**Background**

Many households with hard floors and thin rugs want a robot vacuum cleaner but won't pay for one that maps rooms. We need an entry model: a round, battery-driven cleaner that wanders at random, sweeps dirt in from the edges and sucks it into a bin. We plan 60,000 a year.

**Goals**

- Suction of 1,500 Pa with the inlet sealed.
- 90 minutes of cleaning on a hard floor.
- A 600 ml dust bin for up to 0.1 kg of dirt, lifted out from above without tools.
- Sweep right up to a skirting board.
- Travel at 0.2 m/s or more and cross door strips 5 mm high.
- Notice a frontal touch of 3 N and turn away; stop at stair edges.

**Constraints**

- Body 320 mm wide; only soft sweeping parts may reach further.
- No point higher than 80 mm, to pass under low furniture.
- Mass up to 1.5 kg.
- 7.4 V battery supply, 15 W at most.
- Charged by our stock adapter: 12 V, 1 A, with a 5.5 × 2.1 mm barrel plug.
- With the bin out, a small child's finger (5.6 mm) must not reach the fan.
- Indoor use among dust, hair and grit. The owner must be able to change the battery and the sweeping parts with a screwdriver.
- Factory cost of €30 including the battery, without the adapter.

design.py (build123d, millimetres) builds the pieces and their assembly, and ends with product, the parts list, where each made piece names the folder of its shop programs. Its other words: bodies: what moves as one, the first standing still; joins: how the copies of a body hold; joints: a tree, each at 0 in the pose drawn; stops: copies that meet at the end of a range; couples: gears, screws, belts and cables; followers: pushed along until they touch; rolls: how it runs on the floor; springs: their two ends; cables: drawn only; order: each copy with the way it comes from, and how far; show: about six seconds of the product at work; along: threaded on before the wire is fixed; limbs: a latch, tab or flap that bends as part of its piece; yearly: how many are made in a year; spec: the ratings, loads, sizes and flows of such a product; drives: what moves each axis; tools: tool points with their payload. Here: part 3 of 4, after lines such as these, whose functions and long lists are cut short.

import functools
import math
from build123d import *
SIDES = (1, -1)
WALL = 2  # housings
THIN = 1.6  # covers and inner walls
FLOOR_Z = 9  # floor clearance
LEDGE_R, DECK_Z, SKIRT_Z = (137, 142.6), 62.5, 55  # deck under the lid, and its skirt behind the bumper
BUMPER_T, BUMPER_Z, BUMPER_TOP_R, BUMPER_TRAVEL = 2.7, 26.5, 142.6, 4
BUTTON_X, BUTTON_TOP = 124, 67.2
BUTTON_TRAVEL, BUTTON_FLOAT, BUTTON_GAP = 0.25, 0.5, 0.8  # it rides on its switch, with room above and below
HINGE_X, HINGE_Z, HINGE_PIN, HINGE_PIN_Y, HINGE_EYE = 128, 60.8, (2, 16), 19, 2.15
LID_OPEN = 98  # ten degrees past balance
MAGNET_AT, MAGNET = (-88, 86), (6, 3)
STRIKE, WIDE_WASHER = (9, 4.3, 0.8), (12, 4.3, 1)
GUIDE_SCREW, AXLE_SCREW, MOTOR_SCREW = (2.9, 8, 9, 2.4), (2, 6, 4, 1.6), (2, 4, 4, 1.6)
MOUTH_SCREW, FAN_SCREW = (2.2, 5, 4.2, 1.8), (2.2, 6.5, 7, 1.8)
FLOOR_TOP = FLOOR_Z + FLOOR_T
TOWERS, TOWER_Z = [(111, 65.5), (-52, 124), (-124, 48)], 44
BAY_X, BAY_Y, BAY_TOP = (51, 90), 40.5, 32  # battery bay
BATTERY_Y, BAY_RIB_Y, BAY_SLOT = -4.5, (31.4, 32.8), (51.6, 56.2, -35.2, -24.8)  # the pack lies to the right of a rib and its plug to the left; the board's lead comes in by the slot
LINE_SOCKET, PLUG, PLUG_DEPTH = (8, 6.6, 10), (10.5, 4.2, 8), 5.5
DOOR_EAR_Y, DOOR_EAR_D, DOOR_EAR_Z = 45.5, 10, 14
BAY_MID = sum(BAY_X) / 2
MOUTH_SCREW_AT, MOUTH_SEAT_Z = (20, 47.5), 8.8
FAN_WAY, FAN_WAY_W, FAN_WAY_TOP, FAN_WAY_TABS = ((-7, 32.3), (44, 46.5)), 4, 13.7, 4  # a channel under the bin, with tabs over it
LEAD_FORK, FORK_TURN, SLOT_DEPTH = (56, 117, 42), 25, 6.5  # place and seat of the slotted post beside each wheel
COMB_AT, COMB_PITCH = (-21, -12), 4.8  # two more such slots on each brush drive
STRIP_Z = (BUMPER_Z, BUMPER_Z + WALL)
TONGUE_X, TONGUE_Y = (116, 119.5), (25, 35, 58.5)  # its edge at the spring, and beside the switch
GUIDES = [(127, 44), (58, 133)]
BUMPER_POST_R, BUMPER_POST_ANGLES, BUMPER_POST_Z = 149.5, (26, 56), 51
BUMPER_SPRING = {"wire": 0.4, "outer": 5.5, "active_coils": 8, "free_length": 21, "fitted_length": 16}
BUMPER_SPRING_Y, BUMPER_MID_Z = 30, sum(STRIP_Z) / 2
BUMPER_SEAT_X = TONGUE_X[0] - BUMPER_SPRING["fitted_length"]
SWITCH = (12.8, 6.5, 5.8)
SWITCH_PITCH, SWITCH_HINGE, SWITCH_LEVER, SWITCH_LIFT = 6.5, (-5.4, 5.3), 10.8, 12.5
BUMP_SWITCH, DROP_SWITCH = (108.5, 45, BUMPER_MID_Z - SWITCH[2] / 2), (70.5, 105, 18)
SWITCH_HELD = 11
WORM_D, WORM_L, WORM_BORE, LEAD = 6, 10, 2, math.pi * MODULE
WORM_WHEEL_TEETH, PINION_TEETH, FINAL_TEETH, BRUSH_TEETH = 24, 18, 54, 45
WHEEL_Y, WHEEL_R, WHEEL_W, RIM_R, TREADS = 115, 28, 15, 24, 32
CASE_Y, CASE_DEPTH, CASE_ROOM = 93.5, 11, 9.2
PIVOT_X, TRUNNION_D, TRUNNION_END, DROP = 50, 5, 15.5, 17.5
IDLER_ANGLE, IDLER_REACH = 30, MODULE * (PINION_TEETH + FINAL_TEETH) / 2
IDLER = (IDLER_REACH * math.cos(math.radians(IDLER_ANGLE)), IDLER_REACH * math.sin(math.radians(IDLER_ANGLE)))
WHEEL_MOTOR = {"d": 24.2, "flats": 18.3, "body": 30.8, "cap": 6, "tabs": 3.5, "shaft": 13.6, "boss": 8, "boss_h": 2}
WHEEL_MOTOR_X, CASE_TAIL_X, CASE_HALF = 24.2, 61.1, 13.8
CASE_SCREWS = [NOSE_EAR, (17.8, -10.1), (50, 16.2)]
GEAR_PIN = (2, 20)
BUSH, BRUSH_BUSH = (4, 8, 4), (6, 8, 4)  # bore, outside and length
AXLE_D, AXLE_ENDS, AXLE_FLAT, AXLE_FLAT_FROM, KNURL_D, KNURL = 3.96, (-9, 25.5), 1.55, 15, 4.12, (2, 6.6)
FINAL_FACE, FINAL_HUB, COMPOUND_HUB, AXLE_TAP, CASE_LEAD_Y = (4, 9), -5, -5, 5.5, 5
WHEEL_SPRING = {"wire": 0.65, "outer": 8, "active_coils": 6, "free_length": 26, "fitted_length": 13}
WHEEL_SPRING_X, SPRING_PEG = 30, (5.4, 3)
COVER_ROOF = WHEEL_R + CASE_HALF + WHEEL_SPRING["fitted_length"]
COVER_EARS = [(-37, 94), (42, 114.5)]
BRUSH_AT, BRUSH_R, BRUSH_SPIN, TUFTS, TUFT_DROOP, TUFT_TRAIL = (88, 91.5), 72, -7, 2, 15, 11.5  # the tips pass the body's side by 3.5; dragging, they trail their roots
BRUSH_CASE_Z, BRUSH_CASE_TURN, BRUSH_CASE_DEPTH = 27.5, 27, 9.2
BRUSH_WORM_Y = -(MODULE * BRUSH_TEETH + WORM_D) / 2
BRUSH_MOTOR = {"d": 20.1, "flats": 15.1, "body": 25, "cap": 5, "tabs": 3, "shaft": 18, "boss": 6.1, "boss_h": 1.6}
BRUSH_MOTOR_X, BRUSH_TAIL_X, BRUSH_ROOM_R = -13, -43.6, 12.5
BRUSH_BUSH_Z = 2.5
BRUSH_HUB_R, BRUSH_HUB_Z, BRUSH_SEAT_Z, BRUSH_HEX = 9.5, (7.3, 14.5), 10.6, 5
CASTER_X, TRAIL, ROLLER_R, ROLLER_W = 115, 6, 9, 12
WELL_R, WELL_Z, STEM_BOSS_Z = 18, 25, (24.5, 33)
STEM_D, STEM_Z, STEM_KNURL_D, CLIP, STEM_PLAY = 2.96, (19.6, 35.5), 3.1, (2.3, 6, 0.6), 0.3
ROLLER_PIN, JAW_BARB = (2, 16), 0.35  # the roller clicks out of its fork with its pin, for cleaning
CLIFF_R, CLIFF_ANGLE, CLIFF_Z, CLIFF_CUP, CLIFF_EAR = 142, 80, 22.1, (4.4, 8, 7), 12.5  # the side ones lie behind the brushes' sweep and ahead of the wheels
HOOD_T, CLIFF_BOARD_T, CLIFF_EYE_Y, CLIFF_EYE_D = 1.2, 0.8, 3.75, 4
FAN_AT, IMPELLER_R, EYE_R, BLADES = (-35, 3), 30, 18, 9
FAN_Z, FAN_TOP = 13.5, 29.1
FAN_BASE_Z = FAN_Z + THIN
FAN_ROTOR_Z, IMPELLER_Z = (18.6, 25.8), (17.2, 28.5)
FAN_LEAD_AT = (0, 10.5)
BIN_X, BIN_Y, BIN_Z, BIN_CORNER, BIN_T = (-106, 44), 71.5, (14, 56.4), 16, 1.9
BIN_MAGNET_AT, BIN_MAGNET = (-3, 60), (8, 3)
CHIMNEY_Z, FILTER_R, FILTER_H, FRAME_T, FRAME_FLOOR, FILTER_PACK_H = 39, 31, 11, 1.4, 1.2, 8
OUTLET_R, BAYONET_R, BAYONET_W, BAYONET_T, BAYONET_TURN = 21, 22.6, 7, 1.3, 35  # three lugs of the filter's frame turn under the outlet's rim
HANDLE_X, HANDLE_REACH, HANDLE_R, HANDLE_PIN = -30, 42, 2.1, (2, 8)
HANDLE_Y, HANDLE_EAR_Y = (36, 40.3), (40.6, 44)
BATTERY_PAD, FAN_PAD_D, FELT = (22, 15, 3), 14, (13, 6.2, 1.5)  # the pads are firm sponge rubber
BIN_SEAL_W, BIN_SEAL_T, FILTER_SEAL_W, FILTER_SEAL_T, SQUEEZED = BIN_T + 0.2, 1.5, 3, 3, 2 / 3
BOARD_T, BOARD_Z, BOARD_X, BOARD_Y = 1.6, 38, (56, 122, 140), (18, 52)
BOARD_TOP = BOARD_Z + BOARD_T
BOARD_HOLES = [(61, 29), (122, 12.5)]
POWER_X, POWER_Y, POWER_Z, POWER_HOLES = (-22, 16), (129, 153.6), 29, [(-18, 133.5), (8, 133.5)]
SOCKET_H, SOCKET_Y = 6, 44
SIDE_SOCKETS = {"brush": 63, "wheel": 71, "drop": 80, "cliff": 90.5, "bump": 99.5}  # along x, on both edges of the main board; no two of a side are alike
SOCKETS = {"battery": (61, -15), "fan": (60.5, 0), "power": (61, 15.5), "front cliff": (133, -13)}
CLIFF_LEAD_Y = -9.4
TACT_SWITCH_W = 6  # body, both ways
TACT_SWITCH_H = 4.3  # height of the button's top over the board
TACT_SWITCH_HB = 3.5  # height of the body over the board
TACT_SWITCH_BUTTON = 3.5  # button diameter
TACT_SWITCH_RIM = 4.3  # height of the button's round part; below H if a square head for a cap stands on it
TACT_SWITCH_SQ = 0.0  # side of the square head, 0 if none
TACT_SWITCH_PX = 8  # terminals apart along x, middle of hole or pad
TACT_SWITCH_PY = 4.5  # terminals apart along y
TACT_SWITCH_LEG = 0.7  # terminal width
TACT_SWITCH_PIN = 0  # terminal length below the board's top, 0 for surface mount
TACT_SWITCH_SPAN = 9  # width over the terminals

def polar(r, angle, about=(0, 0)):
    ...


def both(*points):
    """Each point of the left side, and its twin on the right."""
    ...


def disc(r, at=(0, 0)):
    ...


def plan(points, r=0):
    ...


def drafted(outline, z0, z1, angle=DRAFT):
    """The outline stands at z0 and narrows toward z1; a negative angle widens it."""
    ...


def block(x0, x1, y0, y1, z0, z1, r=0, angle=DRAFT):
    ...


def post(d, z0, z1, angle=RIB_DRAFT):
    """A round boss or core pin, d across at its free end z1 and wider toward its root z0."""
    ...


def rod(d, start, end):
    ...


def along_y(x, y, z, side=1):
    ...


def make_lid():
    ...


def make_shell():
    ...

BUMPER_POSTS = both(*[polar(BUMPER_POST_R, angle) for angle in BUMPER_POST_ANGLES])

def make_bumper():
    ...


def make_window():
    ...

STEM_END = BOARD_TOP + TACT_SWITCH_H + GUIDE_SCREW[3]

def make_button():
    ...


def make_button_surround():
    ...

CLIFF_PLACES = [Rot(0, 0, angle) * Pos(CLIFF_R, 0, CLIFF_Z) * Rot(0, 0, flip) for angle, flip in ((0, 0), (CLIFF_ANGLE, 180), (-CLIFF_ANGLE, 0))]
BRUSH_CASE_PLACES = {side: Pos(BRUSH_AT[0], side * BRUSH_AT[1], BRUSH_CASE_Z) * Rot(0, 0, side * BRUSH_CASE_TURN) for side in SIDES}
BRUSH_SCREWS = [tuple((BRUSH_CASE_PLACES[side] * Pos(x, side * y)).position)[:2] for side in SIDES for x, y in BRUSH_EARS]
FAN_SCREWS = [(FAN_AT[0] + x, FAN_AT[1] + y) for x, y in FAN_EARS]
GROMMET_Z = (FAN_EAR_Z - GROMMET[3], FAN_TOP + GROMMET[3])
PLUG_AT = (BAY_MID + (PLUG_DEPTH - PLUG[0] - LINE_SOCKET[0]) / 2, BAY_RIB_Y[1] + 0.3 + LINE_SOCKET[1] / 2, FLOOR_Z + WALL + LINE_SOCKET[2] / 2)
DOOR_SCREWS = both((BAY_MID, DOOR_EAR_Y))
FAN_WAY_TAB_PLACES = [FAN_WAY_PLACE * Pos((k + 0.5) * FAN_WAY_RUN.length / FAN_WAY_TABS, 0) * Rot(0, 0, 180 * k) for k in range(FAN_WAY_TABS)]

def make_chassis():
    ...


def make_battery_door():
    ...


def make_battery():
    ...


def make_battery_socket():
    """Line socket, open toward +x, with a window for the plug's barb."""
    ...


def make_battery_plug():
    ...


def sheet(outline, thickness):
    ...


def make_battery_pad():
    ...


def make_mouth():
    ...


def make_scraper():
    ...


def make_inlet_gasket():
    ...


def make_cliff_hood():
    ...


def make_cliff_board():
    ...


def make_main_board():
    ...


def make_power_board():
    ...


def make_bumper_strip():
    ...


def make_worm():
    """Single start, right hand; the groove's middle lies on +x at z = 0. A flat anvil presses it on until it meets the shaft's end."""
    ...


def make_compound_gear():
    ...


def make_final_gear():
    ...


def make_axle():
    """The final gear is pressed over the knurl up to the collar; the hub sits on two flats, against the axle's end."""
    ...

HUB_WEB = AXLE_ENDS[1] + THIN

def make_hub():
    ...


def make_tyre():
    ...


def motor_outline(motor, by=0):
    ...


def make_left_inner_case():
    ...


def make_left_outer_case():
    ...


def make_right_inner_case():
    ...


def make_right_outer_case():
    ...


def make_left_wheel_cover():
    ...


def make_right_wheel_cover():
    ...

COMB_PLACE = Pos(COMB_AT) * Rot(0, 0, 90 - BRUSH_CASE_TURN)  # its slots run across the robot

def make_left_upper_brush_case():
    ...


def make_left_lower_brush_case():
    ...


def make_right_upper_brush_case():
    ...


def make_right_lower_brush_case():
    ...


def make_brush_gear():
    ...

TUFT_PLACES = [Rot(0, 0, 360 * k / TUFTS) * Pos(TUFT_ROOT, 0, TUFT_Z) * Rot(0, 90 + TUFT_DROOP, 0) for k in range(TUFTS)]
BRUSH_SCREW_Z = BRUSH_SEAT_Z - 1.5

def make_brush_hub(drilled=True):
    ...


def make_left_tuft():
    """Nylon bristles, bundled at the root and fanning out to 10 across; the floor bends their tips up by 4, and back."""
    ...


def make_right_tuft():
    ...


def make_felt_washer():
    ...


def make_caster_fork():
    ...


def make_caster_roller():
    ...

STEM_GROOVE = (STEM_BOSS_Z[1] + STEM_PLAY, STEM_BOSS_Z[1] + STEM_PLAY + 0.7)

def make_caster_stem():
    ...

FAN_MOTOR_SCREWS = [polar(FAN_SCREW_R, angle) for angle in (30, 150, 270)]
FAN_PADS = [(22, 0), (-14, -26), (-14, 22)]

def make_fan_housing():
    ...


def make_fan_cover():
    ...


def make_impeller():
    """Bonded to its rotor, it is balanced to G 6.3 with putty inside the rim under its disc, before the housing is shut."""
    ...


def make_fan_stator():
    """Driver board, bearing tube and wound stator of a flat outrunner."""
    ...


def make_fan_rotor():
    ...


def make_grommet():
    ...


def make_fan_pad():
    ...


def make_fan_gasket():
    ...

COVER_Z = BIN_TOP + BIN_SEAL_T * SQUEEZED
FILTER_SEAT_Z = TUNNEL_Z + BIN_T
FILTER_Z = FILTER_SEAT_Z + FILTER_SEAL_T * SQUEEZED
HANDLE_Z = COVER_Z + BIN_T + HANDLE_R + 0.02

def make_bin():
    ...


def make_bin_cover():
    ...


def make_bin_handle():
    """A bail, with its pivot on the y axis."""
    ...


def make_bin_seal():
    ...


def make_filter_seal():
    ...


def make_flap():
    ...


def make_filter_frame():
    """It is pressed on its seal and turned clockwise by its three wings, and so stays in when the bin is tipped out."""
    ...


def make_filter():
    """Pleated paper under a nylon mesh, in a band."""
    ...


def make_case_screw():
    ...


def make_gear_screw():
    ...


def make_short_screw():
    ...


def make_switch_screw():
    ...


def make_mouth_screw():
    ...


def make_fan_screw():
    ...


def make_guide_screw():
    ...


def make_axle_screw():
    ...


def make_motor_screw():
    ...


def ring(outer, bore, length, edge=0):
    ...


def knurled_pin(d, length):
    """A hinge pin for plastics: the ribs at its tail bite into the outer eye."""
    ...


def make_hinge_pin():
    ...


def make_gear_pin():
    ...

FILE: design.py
def make_handle_pin():
    return knurled_pin(*HANDLE_PIN)


def make_roller_pin():
    return ring(ROLLER_PIN[0], 0, ROLLER_PIN[1], 0.2)


def make_bush():
    return ring(BUSH[1], BUSH[0] + 0.02, BUSH[2], 0.2)


def make_brush_bush():
    return ring(BRUSH_BUSH[1], BRUSH_BUSH[0] + 0.03, BRUSH_BUSH[2], 0.2)


def make_magnet():
    return ring(MAGNET[0], 0, MAGNET[1], 0.15)


def make_bin_magnet():
    return ring(BIN_MAGNET[0], 0, BIN_MAGNET[1], 0.15)


def make_wide_washer():
    return ring(*WIDE_WASHER)


def make_strike_washer():
    return ring(*STRIKE)


def make_clip():
    groove, outer, thick = CLIP
    return sheet(disc(outer / 2) - disc(groove / 2) - plan([(0, -0.95), (outer, -1.6), (outer, 1.6), (0, 0.95)]), thick)


def spring(sizes):
    return ring(sizes["outer"], sizes["outer"] - 2 * sizes["wire"], sizes["fitted_length"])


def make_wheel_spring():
    return spring(WHEEL_SPRING)


def make_bumper_spring():
    return spring(BUMPER_SPRING)


def motor_can(motor):
    """A brushed motor: its front lies on z = 0, its flats face y, and its terminals lie along x."""
    rear = -motor["body"]
    with BuildPart() as can:
        extrude(motor_outline(motor), rear + motor["cap"])
        fillet(can.faces().sort_by(Axis.Z)[-1].edges(), 0.9)
        add(drafted(motor_outline(motor, -0.5), rear + motor["cap"], rear, 0))
        add(post(motor["boss"], rear - motor["tabs"] / 2, motor["boss_h"], 0))
        add(post(2.04, -motor["boss_h"] - 1, motor["boss_h"], 0), mode=Mode.SUBTRACT)
        with Locations((motor["d"] / 3, 0), (-motor["d"] / 3, 0)):
            add(block(-0.2, 0.2, -1.1, 1.1, rear, rear - motor["tabs"], angle=0))
    return can.part


def motor_shaft(motor):
    with BuildPart() as shaft:
        add(post(2, -motor["boss_h"] - 0.9, motor["shaft"], 0))
        chamfer(shaft.edges().group_by(Axis.Z)[-1], 0.2)
        add(post(WORM_BORE + 0.02, motor["shaft"] - 7, motor["shaft"] - 0.5, 0))  # knurl
    return shaft.part


def make_wheel_motor():
    return motor_can(WHEEL_MOTOR)


def make_wheel_motor_shaft():
    return motor_shaft(WHEEL_MOTOR)


def make_brush_motor():
    return motor_can(BRUSH_MOTOR)


def make_brush_motor_shaft():
    return motor_shaft(BRUSH_MOTOR)


SWITCH_TERMINALS, SWITCH_PLUNGER_X = (-5.08, 0, 5.08), -1.5  # common, normally open, normally closed


def make_microswitch():
    """It lies on z = 0; the origin is between its holes, and the lever is at +y."""
    length, high, thick = SWITCH
    middle = thick / 2
    with BuildPart() as case:
        add(block(-length / 2, length / 2, -1.5, high - 1.5, 0, thick, 0.4, 0))
        with Locations((-SWITCH_PITCH / 2, 0), (SWITCH_PITCH / 2, 0)):
            add(post(2, 0, thick, 0), mode=Mode.SUBTRACT)
        add(block(SWITCH_PLUNGER_X - 1.25, SWITCH_PLUNGER_X + 1.25, high - 4.3, high, middle - 0.85, middle + 0.85, angle=0), mode=Mode.SUBTRACT)
        with Locations(SWITCH_HINGE):
            add(block(-1, 1, -1, 0.7, 0.4, thick - 0.4, angle=0))
            add(block(-1.1, 1.1, -0.65, 1, middle - 1.65, middle + 1.65, angle=0), mode=Mode.SUBTRACT)
            add(post(0.66, 0.6, thick - 0.6, 0), mode=Mode.SUBTRACT)
        add([block(x - 0.25, x + 0.25, -5, -1, middle - 0.6, middle + 0.6, angle=0) for x in SWITCH_TERMINALS])
    return case.part


def make_microswitch_lever():
    middle = SWITCH[2] / 2
    under = SWITCH_HINGE[1] + (SWITCH_PLUNGER_X - SWITCH_HINGE[0]) * math.tan(math.radians(SWITCH_LIFT))
    with BuildPart() as lever:
        with Locations(Location((*SWITCH_HINGE, middle), (0, 0, SWITCH_LIFT))):
            Cylinder(0.6, 3.2)
            Cylinder(0.3, 4.5)
            Box(SWITCH_LEVER, 0.3, 3.2, align=(Align.MIN, Align.CENTER, Align.CENTER))
        add(rod(1.6, (SWITCH_PLUNGER_X, SWITCH[1] - 2.5, middle), (SWITCH_PLUNGER_X, under - 0.1, middle)))
    return lever.part


def make_tact_switch_body():
    side, pin = TACT_SWITCH_W / 2, TACT_SWITCH_PX / 2
    leg = [(side - 0.3, 1), (side - 0.3, 1.3), (side + 0.7, 1.3), (side + 0.7, 0.3), (TACT_SWITCH_SPAN / 2, 0.3), (TACT_SWITCH_SPAN / 2, 0), (side + 0.4, 0), (side + 0.4, 1)]
    if TACT_SWITCH_PIN:  # kinked, so that it holds in the board until it is soldered
        leg = [(side - 0.3, 1), (side - 0.3, 1.3), (pin + 0.15, 1.3), (pin + 0.15, 0), (TACT_SWITCH_SPAN / 2, -1), (pin + 0.15, -2), (pin + 0.1, -TACT_SWITCH_PIN),
               (pin - 0.1, -TACT_SWITCH_PIN), (pin - 0.15, -2), (TACT_SWITCH_SPAN / 2 - 0.3, -1), (pin - 0.15, 0), (pin - 0.15, 1)]
    with BuildPart() as body:
        with Locations((0, 0, (TACT_SWITCH_HB - 0.4) / 2)):
            Box(TACT_SWITCH_W, TACT_SWITCH_W, TACT_SWITCH_HB - 0.4)
        with Locations((0, 0, TACT_SWITCH_HB - 0.2)):
            Box(TACT_SWITCH_W - 0.3, TACT_SWITCH_W - 0.3, 0.4)  # the steel cover
        with Locations(*[(s * 0.38 * TACT_SWITCH_W, t * 0.38 * TACT_SWITCH_W, TACT_SWITCH_HB + 0.1) for s in (-1, 1) for t in (-1, 1)]):
            Cylinder(0.07 * TACT_SWITCH_W, 0.2)  # the pegs that rivet it on
        with Locations((0, 0, TACT_SWITCH_HB)):
            Cylinder(TACT_SWITCH_BUTTON / 2 + 0.1, 2.6, mode=Mode.SUBTRACT)
        for y in (-TACT_SWITCH_PY / 2, TACT_SWITCH_PY / 2):
            with BuildSketch(Plane.XZ.offset(y)):
                with BuildLine():
                    Polyline(*leg, close=True)
                make_face()
                mirror(about=Plane.YZ)
            extrude(amount=TACT_SWITCH_LEG / 2, both=True)
    return body.part


def make_tact_switch_button():
    with BuildPart() as button:
        with Locations((0, 0, TACT_SWITCH_HB - 0.8)):
            Cylinder(TACT_SWITCH_BUTTON / 2, TACT_SWITCH_RIM - TACT_SWITCH_HB + 0.8, align=(Align.CENTER, Align.CENTER, Align.MIN))
        chamfer(button.faces().sort_by(Axis.Z)[-1].edges(), 0.15)
        if TACT_SWITCH_SQ:
            with Locations((0, 0, (TACT_SWITCH_RIM + TACT_SWITCH_H) / 2)):
                Box(TACT_SWITCH_SQ, TACT_SWITCH_SQ, TACT_SWITCH_H - TACT_SWITCH_RIM)  # a cap presses onto it
    return button.part


# ---- Places

UP, DOWN, AHEAD, BACK = (0, 0, 1), (0, 0, -1), (1, 0, 0), (-1, 0, 0)
FLIP = Rot(180, 0, 0)
NAMES = {1: "left", -1: "right"}

def on_arm(side, x=0, y=0, out=0, spin=0, way=1):
    """A place on a wheel arm, with z pointing outboard (way -1: inboard) and x turned up by spin."""
    along = polar(1, spin)
    return Location(Plane((x, side * (CASE_Y + out), WHEEL_R + y), (along[0], 0, along[1]), (0, side * way, 0)))


def wheel_case_place(side):
    return Pos(0, side * CASE_Y, WHEEL_R) * Rot(90, 0, 0)


def wheel_motor_place(side, x):
    return Location(Plane((x, side * CASE_Y, WHEEL_R), UP, BACK))


def brush_motor_place(side, x):
    return BRUSH_CASE_PLACES[side] * Location(Plane((x, side * BRUSH_WORM_Y, 0), (0, side, 0), AHEAD))


def brush_place(side, z=0):
    return Pos(BRUSH_AT[0], side * BRUSH_AT[1], z) * Rot(0, 0, side * BRUSH_SPIN)


def heads(points, z, turn=Rot()):
    return [Pos(x, y, z) * turn for x, y in points]


def switch_place(side, at, tip):
    """The lever faces back, and its tip points outboard (1) or inboard (-1)."""
    x, y, z = at
    return Location(Plane((x, side * y, z + SWITCH[2] / 2), (0, side * tip, 0), (0, 0, side * tip))) * Pos(0, 0, -SWITCH[2] / 2)


SWITCH_PLACES = [switch_place(side, at, tip) for at, tip in ((BUMP_SWITCH, 1), (DROP_SWITCH, -1)) for side in SIDES]
SWITCH_PRESSED = (SWITCH_HELD, SWITCH_HELD, 0, 0)
GUIDE_TOP = STRIP_Z[1] + 0.2
SWITCH_NAMES = [f"{NAMES[side]} {kind} switch" for kind in ("bump", "drop") for side in SIDES]
WHEEL_SPRING_Z = WHEEL_R + CASE_HALF
FAN_PLACE = Pos(FAN_AT)

if __name__ == "__main__":
    case_screw, gear_screw, short_screw, guide_screw = make_case_screw(), make_gear_screw(), make_short_screw(), make_guide_screw()
    switch_screw, axle_screw, motor_screw = make_switch_screw(), make_axle_screw(), make_motor_screw()
    hinge_pin, gear_pin, handle_pin, bush = make_hinge_pin(), make_gear_pin(), make_handle_pin(), make_bush()
    magnet, strike_washer, wheel_spring, bumper_spring = make_magnet(), make_strike_washer(), make_wheel_spring(), make_bumper_spring()
    wheel_motor, wheel_motor_shaft, brush_motor, brush_motor_shaft = make_wheel_motor(), make_wheel_motor_shaft(), make_brush_motor(), make_brush_motor_shaft()
    worm, compound_gear, final_gear, axle, hub, tyre = make_worm(), make_compound_gear(), make_final_gear(), make_axle(), make_hub(), make_tyre()
    brush_gear, brush_hub, felt_washer, brush_bush = make_brush_gear(), make_brush_hub(), make_felt_washer(), make_brush_bush()
    microswitch, microswitch_lever, cliff_hood, cliff_board, fan_pad = make_microswitch(), make_microswitch_lever(), make_cliff_hood(), make_cliff_board(), make_fan_pad()
    bin_magnet, wide_washer, left_tuft, right_tuft = make_bin_magnet(), make_wide_washer(), make_left_tuft(), make_right_tuft()
    grommet, fan_screw, mouth_screw = make_grommet(), make_fan_screw(), make_mouth_screw()
    assembly = Compound(children=[
        Location() * make_chassis(),  # Chassis-1
        Location() * make_shell(),  # Shell-1
        Location() * make_lid(),  # Lid-1
        Location() * make_bumper(),  # Bumper-1
        Location() * make_window(),  # Window-1
        Location() * make_bumper_strip(),  # Bumper strip-1
        Location() * make_button(),  # Button-1
        Location() * make_button_surround(),  # Button surround-1
        *[along_y(HINGE_X, HINGE_PIN_Y, HINGE_Z, side) * hinge_pin for side in SIDES],  # Hinge pin
        *[place * magnet for place in heads(both(MAGNET_AT), DECK_Z - MAGNET[1])],  # Magnet
        *[place * strike_washer for place in heads(both(MAGNET_AT), DECK_Z + 0.05)],  # Strike washer
        *[Pos(BUMPER_SEAT_X, side * BUMPER_SPRING_Y, BUMPER_MID_Z) * Rot(0, 90, 0) * bumper_spring for side in SIDES],  # Bumper spring
        *[place * microswitch for place in SWITCH_PLACES],  # Microswitch
        *[place * Pos(SWITCH_HINGE) * Rot(0, 0, -pressed) * Pos(SWITCH_HINGE).inverse() * microswitch_lever for place, pressed in zip(SWITCH_PLACES, SWITCH_PRESSED)],  # Microswitch lever
        wheel_case_place(1) * make_left_inner_case(),  # Left inner case-1
        wheel_case_place(1) * make_left_outer_case(),  # Left outer case-1
        wheel_case_place(-1) * make_right_inner_case(),  # Right inner case-1
        wheel_case_place(-1) * make_right_outer_case(),  # Right outer case-1
        Location() * make_left_wheel_cover(),  # Left wheel cover-1
        Location() * make_right_wheel_cover(),  # Right wheel cover-1
        *[wheel_motor_place(side, WHEEL_MOTOR_X) * wheel_motor for side in SIDES],  # Wheel motor
        *[wheel_motor_place(side, WHEEL_MOTOR_X) * wheel_motor_shaft for side in SIDES],  # Wheel motor shaft
        *[wheel_motor_place(side, IDLER[0]) * FLIP * worm for side in SIDES],  # Worm
        *[on_arm(side, *IDLER) * compound_gear for side in SIDES],  # Compound gear
        *[on_arm(side, *IDLER, 1.8 - GEAR_PIN[1] / 2) * gear_pin for side in SIDES],  # Gear pin
        *[on_arm(side, spin=IDLER_ANGLE) * final_gear for side in SIDES],  # Final gear
        *[on_arm(side) * axle for side in SIDES],  # Axle
        *[on_arm(side, out=out) * bush for out in (CASE_ROOM, -CASE_ROOM) for side in SIDES],  # Bush
        *[on_arm(side) * hub for side in SIDES],  # Hub
        *[on_arm(side) * tyre for side in SIDES],  # Tyre
        *[on_arm(side, out=HUB_WEB) * axle_screw for side in SIDES],  # Axle screw
        *[place * wheel_spring for place in heads(both((WHEEL_SPRING_X, CASE_Y)), WHEEL_SPRING_Z)],  # Wheel spring
        BRUSH_CASE_PLACES[1] * make_left_lower_brush_case(),  # Left lower brush case-1
        BRUSH_CASE_PLACES[1] * make_left_upper_brush_case(),  # Left upper brush case-1
        BRUSH_CASE_PLACES[-1] * make_right_lower_brush_case(),  # Right lower brush case-1
        BRUSH_CASE_PLACES[-1] * make_right_upper_brush_case(),  # Right upper brush case-1
        *[brush_motor_place(side, BRUSH_MOTOR_X) * brush_motor for side in SIDES],  # Brush motor
        *[brush_motor_place(side, BRUSH_MOTOR_X) * brush_motor_shaft for side in SIDES],  # Brush motor shaft
        *[brush_motor_place(side, 0) * FLIP * worm for side in SIDES],  # Worm
        *[brush_place(side, BRUSH_CASE_Z) * brush_gear for side in SIDES],  # Brush gear
        *[brush_place(side, BRUSH_CASE_Z + z) * brush_bush for z in (-BRUSH_BUSH_Z - BRUSH_BUSH[2], BRUSH_BUSH_Z) for side in SIDES],  # Brush bush
        *[brush_place(side) * brush_hub for side in SIDES],  # Brush hub
        *[brush_place(1) * place * left_tuft for place in TUFT_PLACES],  # Left tuft
        *[brush_place(-1) * place * right_tuft for place in TUFT_PLACES],  # Right tuft
        *[brush_place(side, BRUSH_HUB_Z[1]) * felt_washer for side in SIDES],  # Felt washer
        Pos(CASTER_X, 0) * make_caster_fork(),  # Caster fork-1
        Pos(CASTER_X, 0) * make_caster_stem(),  # Caster stem-1
        Pos(CASTER_X, 0, STEM_GROOVE[0] + 0.05) * make_clip(),  # Clip-1
        along_y(CASTER_X - TRAIL, 0, ROLLER_R) * make_caster_roller(),  # Caster roller-1
        along_y(CASTER_X - TRAIL, -ROLLER_PIN[1] / 2, ROLLER_R) * make_roller_pin(),  # Roller pin-1
        FAN_PLACE * make_fan_housing(),  # Fan housing-1
        FAN_PLACE * make_fan_cover(),  # Fan cover-1
        FAN_PLACE * make_fan_stator(),  # Fan stator-1
        FAN_PLACE * make_fan_rotor(),  # Fan rotor-1
        FAN_PLACE * make_impeller(),  # Impeller-1
        FAN_PLACE * Pos(0, 0, FAN_TOP + THIN) * make_fan_gasket(),  # Fan gasket-1
        *[FAN_PLACE * place * fan_pad for place in heads(FAN_PADS, FLOOR_TOP)],  # Fan pad
        *[FAN_PLACE * place * motor_screw for place in heads(FAN_MOTOR_SCREWS, FAN_Z, FLIP)],  # Motor screw
        *[place * grommet for place in heads(FAN_SCREWS, 0)],  # Grommet
        *[place * fan_screw for place in heads(FAN_SCREWS, GROMMET_Z[1])],  # Fan screw
        Location() * make_mouth(),  # Mouth-1
        *[place * mouth_screw for place in heads(both(MOUTH_SCREW_AT), MOUTH_SEAT_Z, FLIP)],  # Mouth screw
        Location() * make_scraper(),  # Scraper-1
        Pos(0, 0, FLOOR_TOP) * make_inlet_gasket(),  # Inlet gasket-1
        Location() * make_bin(),  # Bin-1
        Location() * make_bin_cover(),  # Bin cover-1
        Pos(0, 0, COVER_Z - BIN_SEAL_T) * make_bin_seal(),  # Bin seal-1
        *[place * bin_magnet for place in heads(both(BIN_MAGNET_AT), BIN_Z[0] - BIN_MAGNET[1])],  # Bin magnet
        *[place * wide_washer for place in heads(both(BIN_MAGNET_AT), BIN_Z[0] + 0.05) + heads(both(GUIDES[1]), GUIDE_TOP)],  # Wide washer
        Pos(HANDLE_X, 0, HANDLE_Z) * make_bin_handle(),  # Bin handle-1
        *[along_y(HANDLE_X, HANDLE_Y[0], HANDLE_Z, side) * handle_pin for side in SIDES],  # Handle pin
        Pos(0, 0, CHIMNEY_Z) * make_flap(),  # Flap-1
        Pos(*FAN_AT, FILTER_Z) * make_filter_frame(),  # Filter frame-1
        Pos(*FAN_AT, FILTER_Z + FILTER_H - FILTER_PACK_H) * make_filter(),  # Filter-1
        Pos(*FAN_AT, FILTER_SEAT_Z) * make_filter_seal(),  # Filter seal-1
        Pos(BAY_MID, BATTERY_Y, FLOOR_Z + WALL) * make_battery(),  # Battery-1
        Pos(PLUG_AT) * make_battery_socket(),  # Battery socket-1
        Pos(PLUG_AT) * make_battery_plug(),  # Battery plug-1
        Pos(BAY_MID, BATTERY_Y, BAY_TOP - BATTERY_PAD[2]) * make_battery_pad(),  # Battery pad-1
        Location() * make_battery_door(),  # Battery door-1
        Pos(0, 0, BOARD_Z) * make_main_board(),  # Main board-1
        Pos(BUTTON_X, 0, BOARD_TOP) * make_tact_switch_body(),  # Start switch-1
        Pos(BUTTON_X, 0, BOARD_TOP) * make_tact_switch_button(),  # Start switch plunger-1
        Pos(0, 0, POWER_Z) * make_power_board(),  # Power board-1
        *[place * cliff_hood for place in CLIFF_PLACES],  # Cliff hood
        *[place * Pos(0, 0, HOOD_T + CLIFF_BOARD_T) * Rot(0, 180, 0) * cliff_board for place in CLIFF_PLACES],  # Cliff board
        *[place * case_screw for place in heads(both(*TOWERS), TOWER_Z - WALL, FLIP) + heads(both(*COVER_EARS), WHEEL_R + WALL)],  # Case screw
        *[on_arm(side, x, y, -3, way=-1) * gear_screw for side in SIDES for x, y in CASE_SCREWS],  # Gear screw
        *[place * gear_screw for place in heads(BRUSH_SCREWS, BRUSH_CASE_Z + WALL) + heads(DOOR_SCREWS, DOOR_EAR_Z - WALL, FLIP)],  # Gear screw
        *[place * short_screw for place in heads(BUMPER_POSTS, BUMPER_POST_Z - THIN, FLIP) + heads(both(*BOARD_HOLES), BOARD_TOP) + heads(POWER_HOLES, POWER_Z + BOARD_T)],  # Short screw
        *[place * short_screw for place in heads(both(BRUSH_AT), BRUSH_SCREW_Z, FLIP)],  # Short screw
        *[place * Pos(0, CLIFF_EAR, HOOD_T + CLIFF_BOARD_T) * short_screw for place in CLIFF_PLACES],  # Short screw
        *[place * guide_screw for place in heads(both(GUIDES[0]), GUIDE_TOP) + heads(both(GUIDES[1]), GUIDE_TOP + WIDE_WASHER[2]) + heads([(BUTTON_X, 0)], STEM_END, FLIP)],  # Guide screw
        *[Pos(x, y + SWITCH_PITCH / 2, z + SWITCH[2]) * switch_screw for x, y, z in both(BUMP_SWITCH, DROP_SWITCH)],  # Switch screw
    ])


# ---- The product


def copies(name, first, last=None):
    return [f"{name}-{n}" for n in range(first, (last or first) + 1)]


def made(name, material, finish, **more):
    return {name: {"folder": name.lower().replace(" ", "_"), "material": material, "finish": finish, **more}}


def bought(name, what, material, finish, grams, **more):
    return {name: {"bought": what, "material": material, "finish": finish, "grams": grams, **more}}


def thread(male, d, pitch, start, end):
    return {"male": male, "d": d, "pitch": pitch, "from": list(start), "to": list(end)}


def put(names, way=UP, travel=60):
    return {"put": [names] if isinstance(names, str) else names, "from": list(way), "travel": travel}


def unit(name, way, travel, first, *steps):
    """A subassembly: built aside on its first piece, then put in."""
    return [{"group": name, "steps": [{"put": [first] if isinstance(first, str) else first}, *steps]}, put("@" + name, way, travel)]


def joint(name, on, at, axis, kind="hinge", **more):
    return {"name": name, "type": kind, "on": on, "moves": name, "at": [round(v, 3) for v in at], "axis": [round(v, 5) for v in axis], **more}


WHITE, DARK, NATURAL, CLEAR_FINISH = "#f4f4f4 plastic", "#38393b plastic", "#ece7d6 plastic", "clear"
WHEEL_MOTOR_NAME = "small brushed DC motor 280, 12 V, 9500 rpm, knurled shaft, with 100 nF suppression capacitor"
BRUSH_MOTOR_NAME = "small brushed DC motor 130, 12 V, 12000 rpm, knurled shaft 18 long, with 100 nF suppression capacitor"
FAN_MOTOR_NAME = "flat brushless fan motor 22 x 11 with driver, 7.4 V 7 W, 15000 rpm"
SWITCH_NAME, TACT_NAME = "lever microswitch 12.8 x 5.8, 1 A 30 V, solder pins", "tactile switch 6 x 6 x 4.3, surface mount, 1.6 N"

pieces = {
    **made("Chassis", "ABS", DARK), **made("Shell", "ABS", WHITE), **made("Lid", "ABS", WHITE), **made("Bumper", "ABS", WHITE),
    **made("Window", "PC", "#1c1c1e plastic"), **made("Bumper strip", "ABS", DARK), **made("Button", "ABS", WHITE), **made("Button surround", "PC", "#cfe9e1 plastic"),
    **{name: entry for side in ("Left", "Right") for piece in ("inner case", "outer case", "wheel cover", "lower brush case", "upper brush case")
       for name, entry in made(f"{side} {piece}", "ABS", "#55585c plastic").items()},
    **made("Worm", "brass C360", "brass"), **made("Compound gear", "acetal (POM)", NATURAL), **made("Final gear", "PA6", NATURAL),
    **made("Axle", "stainless steel 303", "stainless steel", threads=[thread(False, 2, 0.4, (0, 0, AXLE_ENDS[1]), (0, 0, AXLE_ENDS[1] - AXLE_TAP))]),
    **made("Hub", "ABS", "#b9bbbe plastic"), **made("Tyre", "TPE", "black rubber"),
    **made("Wheel spring", "stainless steel 304", "stainless steel"), **made("Bumper spring", "stainless steel 304", "stainless steel"),
    **made("Brush gear", "acetal (POM)", NATURAL), **made("Brush hub", "ABS", DARK), **made("Felt washer", "felt", "grey felt"),
    **made("Caster fork", "acetal (POM)", DARK), **made("Caster roller", "PA6", NATURAL), **made("Caster stem", "stainless steel 303", "stainless steel"),
    **made("Fan housing", "ABS", "#55585c plastic"), **made("Fan cover", "ABS", "#55585c plastic"), **made("Impeller", "ABS", "black plastic"),
    **made("Fan gasket", "foam", "black foam"), **made("Fan pad", "foam", "black foam"),
    **made("Mouth", "ABS", DARK), **made("Scraper", "TPE", "grey rubber"), **made("Inlet gasket", "foam", "black foam"),
    **made("Bin", "ABS", CLEAR_FINISH), **made("Bin cover", "ABS", CLEAR_FINISH), **made("Bin handle", "ABS", "#55585c plastic"), **made("Flap", "silicone", "grey rubber"),
    **made("Bin seal", "foam", "black foam"), **made("Filter frame", "ABS", "#55585c plastic"), **made("Filter seal", "foam", "black foam"),
    **made("Battery door", "ABS", DARK), **made("Battery pad", "foam", "black foam"), **made("Cliff hood", "ABS", "black plastic"),
    **made("Main board", "FR4", "green"), **made("Power board", "FR4", "green"), **made("Cliff board", "FR4", "green"),
    **bought("Wheel motor", WHEEL_MOTOR_NAME, "steel", "zinc steel", 41.5), **bought("Wheel motor shaft", WHEEL_MOTOR_NAME, "steel", "steel", 0.3),
    **bought("Brush motor", BRUSH_MOTOR_NAME, "steel", "zinc steel", 16.6), **bought("Brush motor shaft", BRUSH_MOTOR_NAME, "steel", "steel", 0.45),
    **bought("Fan stator", FAN_MOTOR_NAME, "steel", "copper", 15, threads=[thread(False, 2, 0.4, (*at, FAN_BASE_Z), (*at, FAN_BASE_Z + 3.5)) for at in FAN_MOTOR_SCREWS]),
    **bought("Fan rotor", FAN_MOTOR_NAME, "steel", "zinc steel", 7),
    **bought("Microswitch", SWITCH_NAME, "pbt", "black plastic", 0.5), **bought("Microswitch lever", SWITCH_NAME, "stainless steel 301", "stainless steel", 0.1),
    **bought("Start switch", TACT_NAME, "pa6", "black plastic", 0.25), **bought("Start switch plunger", TACT_NAME, "pom", "grey plastic", 0.025),
    **bought("Battery", "lithium-ion pack 7.4 V 2000 mAh, two 18650 cells with protection board and thermistor", "steel", "#1f55c8 plastic", 98),
    **bought("Battery plug", "wire-to-wire plug, 3 poles at 2.5, 3 A", "pa6", "white plastic", 0.35), **bought("Battery socket", "wire-to-wire socket, 3 poles at 2.5, 3 A", "pa6", "white plastic", 0.4),
    **bought("Filter", "pleated paper air filter 59 x 8 with nylon mesh", "paper", "white", 6),
    **{name: entry for side in ("Left", "Right") for name, entry in bought(f"{side} tuft", "nylon bristle tuft 2.5 x 65", "PA6", "black plastic", 0.35, flexible=True).items()},
    **bought("Grommet", "rubber grommet 4.5 x 7 x 10, for 1.6 sheet", "rubber", "black rubber", 0.25),
    **bought("Bush", "sintered bronze bush 4 x 8 x 4", "sintered bronze", "bronze", 1),
    **bought("Brush bush", "sintered bronze bush 6 x 8 x 4", "sintered bronze", "bronze", 0.6),
    **bought("Hinge pin", "knurled pin 2 x 16", "stainless steel 303", "stainless steel", 0.4), **bought("Handle pin", "knurled pin 2 x 8", "stainless steel 303", "stainless steel", 0.2),
    **bought("Fan screw", "washer-head tapping screw 2.2 x 6.5", "steel", "zinc steel", 0.45, threads=[thread(True, 2.2, -0.8, (0, 0, 0), (0, 0, -FAN_SCREW[1]))]),
    **bought("Guide screw", "washer-head tapping screw 2.9 x 8", "steel", "zinc steel", 0.9, threads=[thread(True, 2.9, -1.3, (0, 0, 0), (0, 0, -GUIDE_SCREW[1]))]),
    **bought("Wide washer", "large washer ISO 7093, 4.3 x 12 x 1", "steel", "zinc steel", 0.77),
    **{name: entry for name, size, grams in (("Axle screw", AXLE_SCREW, 0.23), ("Motor screw", MOTOR_SCREW, 0.19)) for name, entry in
       bought(name, f"pan head screw M2 x {size[1]} with locking patch", "steel", "zinc steel", grams, threads=[thread(True, 2, 0.4, (0, 0, 0), (0, 0, -size[1]))]).items()},
    **{name: {"bought": what} for name, what in {
        "Case screw": "TAPPING 2.9x9.5", "Gear screw": "TAPPING 2.2x9.5", "Short screw": "TAPPING 2.2x6.5", "Mouth screw": "TAPPING 2.2x5", "Switch screw": "TAPPING 1.7x10",
        "Gear pin": "ISO2338 2x20", "Roller pin": "ISO2338 2x16", "Clip": "DIN6799 2.3", "Magnet": "MAGNET 6x3", "Bin magnet": "MAGNET 8x3", "Strike washer": "ISO7089 M4"}.items()},
}

bodies = {
    "frame": ["Chassis-1", "Shell-1"],
    "lid": ["Lid-1", *copies("Strike washer", 1, 2)],
    "bumper": ["Bumper-1", "Window-1", "Bumper strip-1", *copies("Short screw", 1, 4)],
    "button": ["Button-1", "Guide screw-5", "Start switch plunger-1"],  # the button only lies on the plunger, and lifts off it in its play
    "fan": ["Fan rotor-1", "Impeller-1"],
    "caster": ["Caster fork-1", "Caster stem-1", "Clip-1", "Roller pin-1"],
    "caster roller": ["Caster roller-1"],
    "bin": ["Bin-1", "Bin cover-1", "Bin seal-1", "Flap-1", "Filter frame-1", "Filter-1", "Filter seal-1", *copies("Handle pin", 1, 2), *copies("Wide washer", 1, 2)],
    "bin handle": ["Bin handle-1"],
    **{name: [f"Microswitch lever-{n}"] for n, name in enumerate(SWITCH_NAMES, 1)},
}
joints = [
    # two magnets draw the shut lid onto its stop, and two more the bin
    joint("lid", "frame", (HINGE_X, 0, HINGE_Z), (0, 1, 0), range=[0, LID_OPEN]),
    # the bumper also swings by a degree toward the side that is hit
    joint("bumper", "frame", (GUIDES[0][0], 0, BUMPER_MID_Z), BACK, "slide", range=[0, BUMPER_TRAVEL]),
    joint("button", "frame", (BUTTON_X, 0, DECK_Z), DOWN, "slide", range=[-BUTTON_FLOAT, BUTTON_TRAVEL], holds_by=["Start switch-1", "Start switch plunger-1"]),
    joint("fan", "frame", (*FAN_AT, FAN_ROTOR_Z[0]), DOWN),
    joint("caster", "frame", (CASTER_X, 0, WELL_Z), UP),
    joint("caster roller", "caster", (CASTER_X - TRAIL, 0, ROLLER_R), (0, 1, 0)),
    # the hand lifts the bin off its magnets; let go, it falls back
    joint("bin", "frame", (HANDLE_X, 0, BIN_Z[0]), UP, "slide", range=[0, 60], comes_out=True, holds_by="hand", after={"lid": LID_OPEN}),
    joint("bin handle", "bin", (HANDLE_X, 0, HANDLE_Z), (0, 1, 0), range=[0, 180], holds_by="hand", after={"lid": LID_OPEN}),
    *[joint(name, "frame", tuple((place * Pos(*SWITCH_HINGE, SWITCH[2] / 2)).position), tuple(-place.z_axis.direction), range=[-pressed, SWITCH_LIFT - pressed])
      for name, place, pressed in zip(SWITCH_NAMES, SWITCH_PLACES, SWITCH_PRESSED)],
]
joins = [
    ["Window-1", "Bumper-1", "glue"], ["Button surround-1", "Shell-1", "glue"], ["Start switch-1", "Main board-1", "solder"],
    ["Caster stem-1", "Caster fork-1", "press"], ["Roller pin-1", "Caster fork-1", "snap"], ["Battery plug-1", "Battery socket-1", "snap"],
    ["Fan cover-1", "Fan housing-1", "weld"], ["Impeller-1", "Fan rotor-1", "glue"], ["Fan gasket-1", "Fan cover-1", "glue"],
    ["Inlet gasket-1", "Chassis-1", "glue"], ["Battery pad-1", "Chassis-1", "glue"], *[[pad, "Chassis-1", "glue"] for pad in copies("Fan pad", 1, 3)],
    ["Bin cover-1", "Bin-1", "snap"], ["Bin seal-1", "Bin cover-1", "glue"], ["Filter seal-1", "Bin-1", "glue"], ["Flap-1", "Bin-1", "press"], ["Filter-1", "Filter frame-1", "glue"], ["Filter frame-1", "Bin-1", "snap"],
]
stops = [
    {"joint": "lid", "at": 0, "between": ["Lid-1", "Shell-1"]}, {"joint": "lid", "at": LID_OPEN, "between": ["Lid-1", "Shell-1"]},
    {"joint": "bumper", "at": 0, "between": ["Bumper strip-1", "Chassis-1"]}, {"joint": "bumper", "at": BUMPER_TRAVEL, "between": ["Bumper strip-1", "Chassis-1"]},
    {"joint": "button", "at": -BUTTON_FLOAT, "between": ["Guide screw-5", "Button surround-1"]}, {"joint": "button", "at": BUTTON_TRAVEL, "between": ["Start switch plunger-1", "Start switch-1"]},
    {"joint": "bin", "at": 0, "between": ["Bin-1", "Chassis-1"]},
    {"joint": "bin handle", "at": 0, "between": ["Bin handle-1", "Bin cover-1"]}, {"joint": "bin handle", "at": 180, "between": ["Bin handle-1", "Bin cover-1"]},
]
# The fan gives 3 mN m at 15,000 rpm, which is a tip speed of 47 m/s.
drives = [{"joint": "fan", "by": ["Fan stator-1", "Fan rotor-1"], "rated": 0.003, "peak": 0.008, "speed": 90000}]
couples, followers, springs, wheel_steps, brush_steps, brush_hub_steps = [], [], [], [], [], []

for n, side in enumerate(SIDES, 1):
    name, Name, out, inboard = NAMES[side], NAMES[side].title(), (0, side, 0), (0, -side, 0)
    arm, wheel, idler, wheel_rotor, brush, brush_rotor = (f"{name} {link}" for link in ("arm", "wheel", "idler", "wheel rotor", "brush", "brush rotor"))
    inner, outer, cover = f"{Name} inner case-1", f"{Name} outer case-1", f"{Name} wheel cover-1"
    case_screws, tufts = copies("Gear screw", 3 * n - 2, 3 * n), copies(f"{Name} tuft", 1, TUFTS)
    lower, upper = f"{Name} lower brush case-1", f"{Name} upper brush case-1"
    brush_worm, shaft_way = f"Worm-{n + 2}", tuple(brush_motor_place(side, 0).z_axis.direction)
    bodies |= {
        arm: [inner, outer, f"Wheel motor-{n}", f"Bush-{n}", f"Bush-{n + 2}", f"Gear pin-{n}", *case_screws],
        wheel: [f"Axle-{n}", f"Final gear-{n}", f"Hub-{n}", f"Tyre-{n}", f"Axle screw-{n}"],
        idler: [f"Compound gear-{n}"],
        wheel_rotor: [f"Wheel motor shaft-{n}", f"Worm-{n}"],
        brush: [f"Brush gear-{n}", f"Brush hub-{n}", f"Felt washer-{n}", f"Short screw-{10 + n}", *tufts],
        brush_rotor: [f"Brush motor shaft-{n}", brush_worm],
    }
    joints += [
        joint(arm, "frame", (PIVOT_X, side * CASE_Y, WHEEL_R), (0, -1, 0), range=[0, DROP], lifted=True),
        joint(wheel, arm, (0, side * WHEEL_Y, WHEEL_R), (0, 1, 0)),
        joint(idler, arm, (IDLER[0], side * CASE_Y, WHEEL_R + IDLER[1]), (0, 1, 0)),
        joint(wheel_rotor, arm, (WHEEL_MOTOR_X, side * CASE_Y, WHEEL_R), BACK),
        joint(brush, "frame", (BRUSH_AT[0], side * BRUSH_AT[1], BRUSH_CASE_Z), (0, 0, -side)),
        joint(brush_rotor, "frame", tuple(brush_motor_place(side, BRUSH_MOTOR_X).position), shaft_way),
    ]
    couples += [
        {"follows": idler, "drive": wheel, "ratio": -FINAL_TEETH / PINION_TEETH, "between": [f"Compound gear-{n}", f"Final gear-{n}"]},
        {"follows": wheel_rotor, "drive": idler, "ratio": -WORM_WHEEL_TEETH, "between": [f"Worm-{n}", f"Compound gear-{n}"]},
        {"follows": brush_rotor, "drive": brush, "ratio": BRUSH_TEETH, "between": [brush_worm, f"Brush gear-{n}"]},
    ]
    # At 7.4 V a wheel motor runs at 5,900 rpm and stalls at 8 mN m; through 72 to 1 at 40 % that is 81 rpm (0.24 m/s) and 0.23 N m.
    # A brush motor runs at 7,400 rpm and stalls at 2.2 mN m; through 45 to 1 at 45 % that is 164 rpm and 0.045 N m.
    drives += [
        {"joint": wheel, "by": [f"Wheel motor-{n}", f"Wheel motor shaft-{n}"], "rated": 0.05, "peak": 0.23, "speed": 486},
        {"joint": brush, "by": [f"Brush motor-{n}", f"Brush motor shaft-{n}"], "rated": 0.014, "peak": 0.045, "speed": 984},
    ]
    joins += [
        [f"Worm-{n}", f"Wheel motor shaft-{n}", "press"], [brush_worm, f"Brush motor shaft-{n}", "press"], [f"Final gear-{n}", f"Axle-{n}", "press"],
        [f"Bush-{n}", outer, "press"], [f"Bush-{n + 2}", inner, "press"], [f"Gear pin-{n}", outer, "press"],
        [f"Brush bush-{n}", lower, "press"], [f"Brush bush-{n + 2}", upper, "press"], [upper, lower, "press"],
        [f"Tyre-{n}", f"Hub-{n}", "press"], [f"Bin magnet-{n}", "Chassis-1", "glue"], [f"Wide washer-{n}", "Bin-1", "glue"],
        *[[bristles, f"Brush hub-{n}", "press"] for bristles in tufts],  # each tuft is folded round a wire staple that bites into the hub
        [f"Hinge pin-{n}", "Shell-1", "press"], [f"Handle pin-{n}", "Bin cover-1", "press"], [f"Magnet-{n}", "Shell-1", "glue"], [f"Strike washer-{n}", "Lid-1", "glue"],
    ]
    stops += [{"joint": arm, "at": 0, "between": [outer, cover]}, {"joint": arm, "at": DROP, "between": [outer, "Chassis-1"]}]
    followers += [
        {"joint": f"{name} bump switch", "between": [f"Microswitch lever-{n}", "Bumper strip-1"], "toward": -1},
        {"joint": f"{name} drop switch", "between": [f"Microswitch lever-{n + 2}", outer], "toward": -1},
    ]
    springs += [
        {"copy": f"Wheel spring-{n}", "from": [arm, [WHEEL_SPRING_X, side * CASE_Y, WHEEL_SPRING_Z]], "to": ["frame", [WHEEL_SPRING_X, side * CASE_Y, COVER_ROOF]]},
        {"copy": f"Bumper spring-{n}", "from": ["frame", [BUMPER_SEAT_X, side * BUMPER_SPRING_Y, BUMPER_MID_Z]], "to": ["bumper", [TONGUE_X[0], side * BUMPER_SPRING_Y, BUMPER_MID_Z]]},
    ]
    wheel_steps += [
        *unit(f"{name} wheel unit", UP, 70, outer, put(f"Bush-{n}", inboard, 25), put(f"Gear pin-{n}", inboard, 25),
              *unit(f"{name} axle", inboard, 40, f"Axle-{n}", put(f"Final gear-{n}", inboard, 25)),
              put(f"Compound gear-{n}", inboard, 25),
              *unit(f"{name} wheel motor", inboard, 30, [f"Wheel motor-{n}", f"Wheel motor shaft-{n}"], put(f"Worm-{n}", BACK, 15)),
              *unit(f"{name} inner half", inboard, 30, inner, put(f"Bush-{n + 2}", out, 20)),
              put(case_screws, inboard, 25),
              *unit(f"{name} tyred hub", out, 25, f"Hub-{n}", put(f"Tyre-{n}", out, 20)),
              put(f"Axle screw-{n}", out, 15)),
        put(f"Wheel spring-{n}", UP, 30), put(cover),
    ]
    brush_steps += [
        *unit(f"{name} brush drive", UP, 60, lower, put(f"Brush bush-{n}", UP, 15), put(f"Brush gear-{n}", UP, 30),
              *unit(f"{name} brush motor", UP, 30, [f"Brush motor-{n}", f"Brush motor shaft-{n}"], put(brush_worm, shaft_way, 15)),
              *unit(f"{name} upper brush half", UP, 30, upper, put(f"Brush bush-{n + 2}", DOWN, 15))),
        put(copies("Gear screw", 3 * n + 4, 3 * n + 6)),
    ]
    brush_hub_steps += [
        put(f"Felt washer-{n}", DOWN, 20),
        *unit(f"{name} side brush", DOWN, 25, f"Brush hub-{n}", *[put(bristles, tuple((brush_place(side) * place).z_axis.direction), 15) for bristles, place in zip(tufts, TUFT_PLACES)]),
        put(f"Short screw-{10 + n}", DOWN, 20),
    ]

order = [
    {"put": ["Chassis-1"]},
    *unit("caster", DOWN, 40, "Caster fork-1", put("Caster stem-1", UP, 15)), put("Clip-1", BACK, 8),
    *unit("roller", DOWN, 25, "Caster roller-1", put("Roller pin-1", (0, 1, 0), 20)),
    *unit("mouth", DOWN, 20, "Mouth-1", put("Scraper-1", UP, 15)), put(copies("Mouth screw", 1, 2), DOWN, 20),
    put(["Inlet gasket-1", *copies("Fan pad", 1, 3), *copies("Bin magnet", 1, 2)]),
    put(copies("Cliff hood", 1, 3)), put(copies("Cliff board", 1, 3)), put(copies("Short screw", 13, 15)),
    *[put([f"Microswitch-{n}", f"Microswitch lever-{n}"]) for n in range(1, 5)], put(copies("Switch screw", 1, 4)),
    *unit("fan", UP, 60, "Fan housing-1", put(["Fan stator-1", "Fan rotor-1"], UP, 25), put(copies("Motor screw", 1, 3), DOWN, 12),
          put("Impeller-1", UP, 25), put("Fan cover-1", UP, 15), put("Fan gasket-1", UP, 10), put(copies("Grommet", 1, 2), UP, 10)),
    put(copies("Fan screw", 1, 2)),
    *brush_steps, *wheel_steps, put(copies("Case screw", 7, 10)),
    *unit("bumper strip", UP, 60, "Bumper strip-1", put(copies("Bumper spring", 1, 2), BACK, 12)), put(copies("Wide washer", 3, 4)), put(copies("Guide screw", 1, 4)),
    put("Battery socket-1", DOWN, 40),
    *unit("main board", UP, 40, "Main board-1", put(["Start switch-1", "Start switch plunger-1"], UP, 10)),
    put("Power board-1"), put(copies("Short screw", 5, 10)),
    *unit("shell", UP, 70, "Shell-1", put(copies("Magnet", 1, 2), UP, 10), put("Button surround-1", UP, 20), put("Button-1", UP, 20), put("Guide screw-5", DOWN, 20)),
    put(copies("Case screw", 1, 6), DOWN, 60),
    *unit("bin", UP, 70, "Bin-1", put(copies("Wide washer", 1, 2), DOWN, 10), put(["Flap-1", "Filter seal-1"], UP, 30),
          {"group": "filter", "steps": [{"put": ["Filter frame-1"]}, put("Filter-1", UP, 15)]}, put("@filter", UP, 30) | {"turn": {"at": [*FAN_AT, FILTER_Z], "axis": list(UP), "angle": BAYONET_TURN}},
          *unit("bin cover", UP, 25, "Bin cover-1", put("Bin seal-1", DOWN, 25), put("Bin handle-1", UP, 15), put("Handle pin-1", (0, 1, 0), 12), put("Handle pin-2", (0, -1, 0), 12))),
    *unit("lid", UP, 30, "Lid-1", put(copies("Strike washer", 1, 2), DOWN, 10)),
    put("Hinge pin-1", (0, 1, 0), 70), put("Hinge pin-2", (0, -1, 0), 70),
    *unit("bumper", UP, 50, "Bumper-1", put("Window-1", AHEAD, 120)), put(copies("Short screw", 1, 4), DOWN, 60),
    put("Battery pad-1", DOWN, 40), {"put": ["Battery plug-1"], "path": [[PLUG_DEPTH + 1.5, 0, 0], [0, 0, -40]]}, put("Battery-1", DOWN, 40), put("Battery door-1", DOWN, 20), put(copies("Gear screw", 13, 14), DOWN, 20),
    *brush_hub_steps,
]

def cable(d, colour, points, start, end=DOWN, bodies=()):
    """A lead through its points; it leaves along start and arrives along end. The first points may ride on other bodies."""
    ways = [start, *[tuple((Vector(b) - Vector(p)).normalized() + (Vector(p) - Vector(a)).normalized()) for a, p, b in zip(points, points[1:], points[2:])], end]
    riders = [*bodies, *["frame"] * (len(points) - len(bodies))]
    return {"d": d, "finish": f"{colour} plastic", "through": [[body, [round(v, 2) for v in point], [round(v, 3) for v in Vector(way).normalized()]] for body, point, way in zip(riders, points, ways)]}


def flat_lead(points, start, beside=None):
    """Four cores side by side, square to their way unless it is said along what they lie."""
    flat = [Vector(b[0] - a[0], b[1] - a[1]) for a, b in zip([points[0], *points], [*points[1:], points[-1]])]
    flat[-1] = flat[-2]
    rows = [Vector(beside or (-way.Y, way.X)).normalized() for way in flat]
    return [cable(0.8, colour, [tuple(Vector(point) + way * 0.82 * (k - 1.5)) for point, way in zip(points, rows)], start) for k, colour in enumerate(("red", "black", "yellow", "white"))]


def in_comb(slot, aside, height):
    """The way through the rear (0) or the front (1) slot on the left brush drive."""
    x, y, _ = (BRUSH_CASE_PLACES[1] * COMB_PLACE).position
    return [(x + (slot - 0.5) * COMB_PITCH + aside, y + along, BRUSH_CASE_Z + BRUSH_CASE_DEPTH + height) for along in (3.5, -3)]


def in_fork(height):
    x, y, seat = LEAD_FORK
    return [(*polar(along, -FORK_TURN, (x, y)), seat + height) for along in (-3.5, 3.5)]


def plugged(x, y):
    """The end of a lead: straight down into its socket on the main board."""
    return [(x, y, BOARD_TOP + SOCKET_H + 2), (x, y, BOARD_TOP + 1)]


# Rails: the battery gives 7.4 V and 3 A through fuse F1 (three wires with its thermistor, by the plug in its bay to socket J1). The power board's main switch
# turns on Q5, which passes it on as VSW, and its socket brings 12 V 1 A to the charger U4 (four-core lead, J2). U2 makes 3.3 V, 0.1 A, for the controller U1.
# Wheel motors: the two bridges of U3, 0.8 A each at stall (J4, J5). Brush motors: Q1 and Q2, 0.35 A each at stall (J6, J7).
# Fan: its own driver on VSW, 1 A, with speed command and tacho (four-core flat lead, J3). Drop switches (J8, J9), bump switches (J10, J11; a blow or a broken
# lead opens them), cliff sensors (four-core leads, J12 to J14) and the obstacle sensors on the board (D7 to D9, Q7 to Q9) go to inputs of U1.
# The start button stops the drives, the main switch cuts them; so do both drop switches together with the cliff sensors, when the robot is lifted.
# 15 W is the most that it takes. On a hard floor it is 8.5 W (fan 5, wheels 1.9, brushes 1.2, logic 0.4), at which 90 % of 14.8 Wh last 94 minutes.
cables = []
for side in SIDES:
    arm, edge = f"{NAMES[side]} arm", side * SOCKET_Y
    flipped = lambda *points: [(x, side * y, z) for x, y, z in points]
    tab_x, tab_z = WHEEL_MOTOR_X + WHEEL_MOTOR["body"] + 2, WHEEL_MOTOR["d"] / 3
    for pole, colour in ((1, "red"), (-1, "black")):
        apart = pole * 0.55
        behind_motor = [(3, 0.5, 5.7)] if pole > 0 else [(1, -0.5, -4), (1.1, -0.5, 2.8), (3.3, -0.5, 4.6)]
        inside = [(tab_x + x, CASE_Y + y, WHEEL_R + z) for x, y, z in [(0, 0, pole * tab_z), *behind_motor]]
        slack = [(66.5, CASE_Y + 1 + apart, 34.8), (71.5 + apart, CASE_Y + 0.5 + apart, 37.5), (73.3 + apart, 88, 40.3), (72.5 + apart, 80, 38.6)]
        cables.append(cable(0.9, colour, flipped(*inside, *slack, *in_comb(0, apart, 0.8), (71.3 + apart, 60, 42), (71 + apart, 51, 51.5))
                            + plugged(SIDE_SOCKETS["wheel"] + 1.25 * pole, edge), (1, 0, -1) if pole > 0 else UP, bodies=[arm] * len(inside)))
        tab = brush_motor_place(side, BRUSH_MOTOR_X) * Pos(pole * BRUSH_MOTOR["d"] / 3, 0, -BRUSH_MOTOR["body"] - BRUSH_MOTOR["tabs"])
        (x, y, z), back = tab.position, tuple(-tab.z_axis.direction)
        cables.append(cable(0.9, colour, [(x, y, z), tuple((tab * Pos(0, 0, -3)).position), (x - 5.8, y - side * 2, z + 4), (x - 5.8, y - side * 1.5, 42), (SIDE_SOCKETS["brush"] - pole - 3.5, (y + edge) / 2, 52 + 2 * apart)]
                            + plugged(SIDE_SOCKETS["brush"] + pole, edge), back))
    for pole, terminal in ((-1, SWITCH_TERMINALS[1]), (1, SWITCH_TERMINALS[0])):
        apart = pole * 0.55
        x, y, z = DROP_SWITCH
        cables.append(cable(0.9, "yellow", flipped((x + 4.8, y - terminal, z + SWITCH[2] / 2), (x + 7.8, y - terminal, z + 6.5), (x + 7.3 + apart, y - terminal - 1, 33), (77.1 + apart, 100 + apart, 38.3), (77.1 + apart, 86, 37.8),
                                                   *in_comb(1, apart, 0.7), (78.5 + apart, 60, 40.5), (80 + 2 * apart, 51, 51)) + plugged(SIDE_SOCKETS["drop"] + 2 * pole, edge), AHEAD))
        x, y, z = BUMP_SWITCH
        cables.append(cable(0.9, "blue", flipped((x + 4.3, y + terminal, z + SWITCH[2] / 2), (x + 4.3, y + terminal + 1.5, 32 + apart), (x + 2.5 + apart, 53, 33.8 + apart), (x - 3 + apart, 57.5 + apart, 39), (x - 7 + apart, 56.5 + apart, 47), (x - 9 + apart, 50.5, 52))
                            + plugged(SIDE_SOCKETS["bump"] + 0.75 * pole, edge), UP))
    pad = (CLIFF_PLACES[1] * Pos(0, CLIFF_LEAD_Y, HOOD_T + CLIFF_BOARD_T + 0.8)).position
    cables += flat_lead(flipped(tuple(pad), (21, 140.3, 27.5), (30, 137, 31.5), (42, 127, 39.5), *in_fork(0.6), (71.5, 111.5, 42.8), (77, 100, 42), (77.1, 85, 39.9), *in_comb(1, 0, 2), (80.5, 62, 43), (88.5, 52.5, 52))
                        + plugged(SIDE_SOCKETS["cliff"], edge), (1, -0.2 * side, 0.3))

pad = (CLIFF_PLACES[0] * Pos(0, CLIFF_LEAD_Y, HOOD_T + CLIFF_BOARD_T + 0.8)).position
x, y = SOCKETS["front cliff"]
cables += flat_lead([tuple(pad), (138.3, y + 1, pad.Z + 0.8), (136.5, y, 29.5), (139.5, y, 33.5), (142.8, y, 39.5), (142, y, 47), (137.5, y, 51.5)] + plugged(x, y), (-1, -0.6, 0), beside=(0, 1))
x, y = FAN_AT[0] + FAN_LEAD_AT[0], FAN_AT[1] + FAN_LEAD_AT[1]
cables += flat_lead([(x - 1, y - 0.5, FAN_BASE_Z), (x + 1.2, y + 0.6, 12.7), (x + 4, y + 2.5, 12.3), (-19, 27, 12.2), *[(*end, FLOOR_TOP + 0.6) for end in (FAN_WAY[0], tuple(FAN_WAY_TAB_PLACES[0].position)[:2], tuple(FAN_WAY_TAB_PLACES[-1].position)[:2], FAN_WAY[1])],
                     (49, 47.5, 13), (52.3, 46.8, 18), (53.2, 45.3, 29), (53.3, 39, 38), (53.5, 25, 45), (56.8, 13, 51.5), (59.5, 5, 53)] + plugged(*SOCKETS["fan"]), DOWN)
# Both battery leads lie along the top corners of the bay, and are long enough for pack and plug to come out of it together.
(x, y), (plug_x, plug_y, plug_z), roof = SOCKETS["battery"], PLUG_AT, BAY_TOP - 1
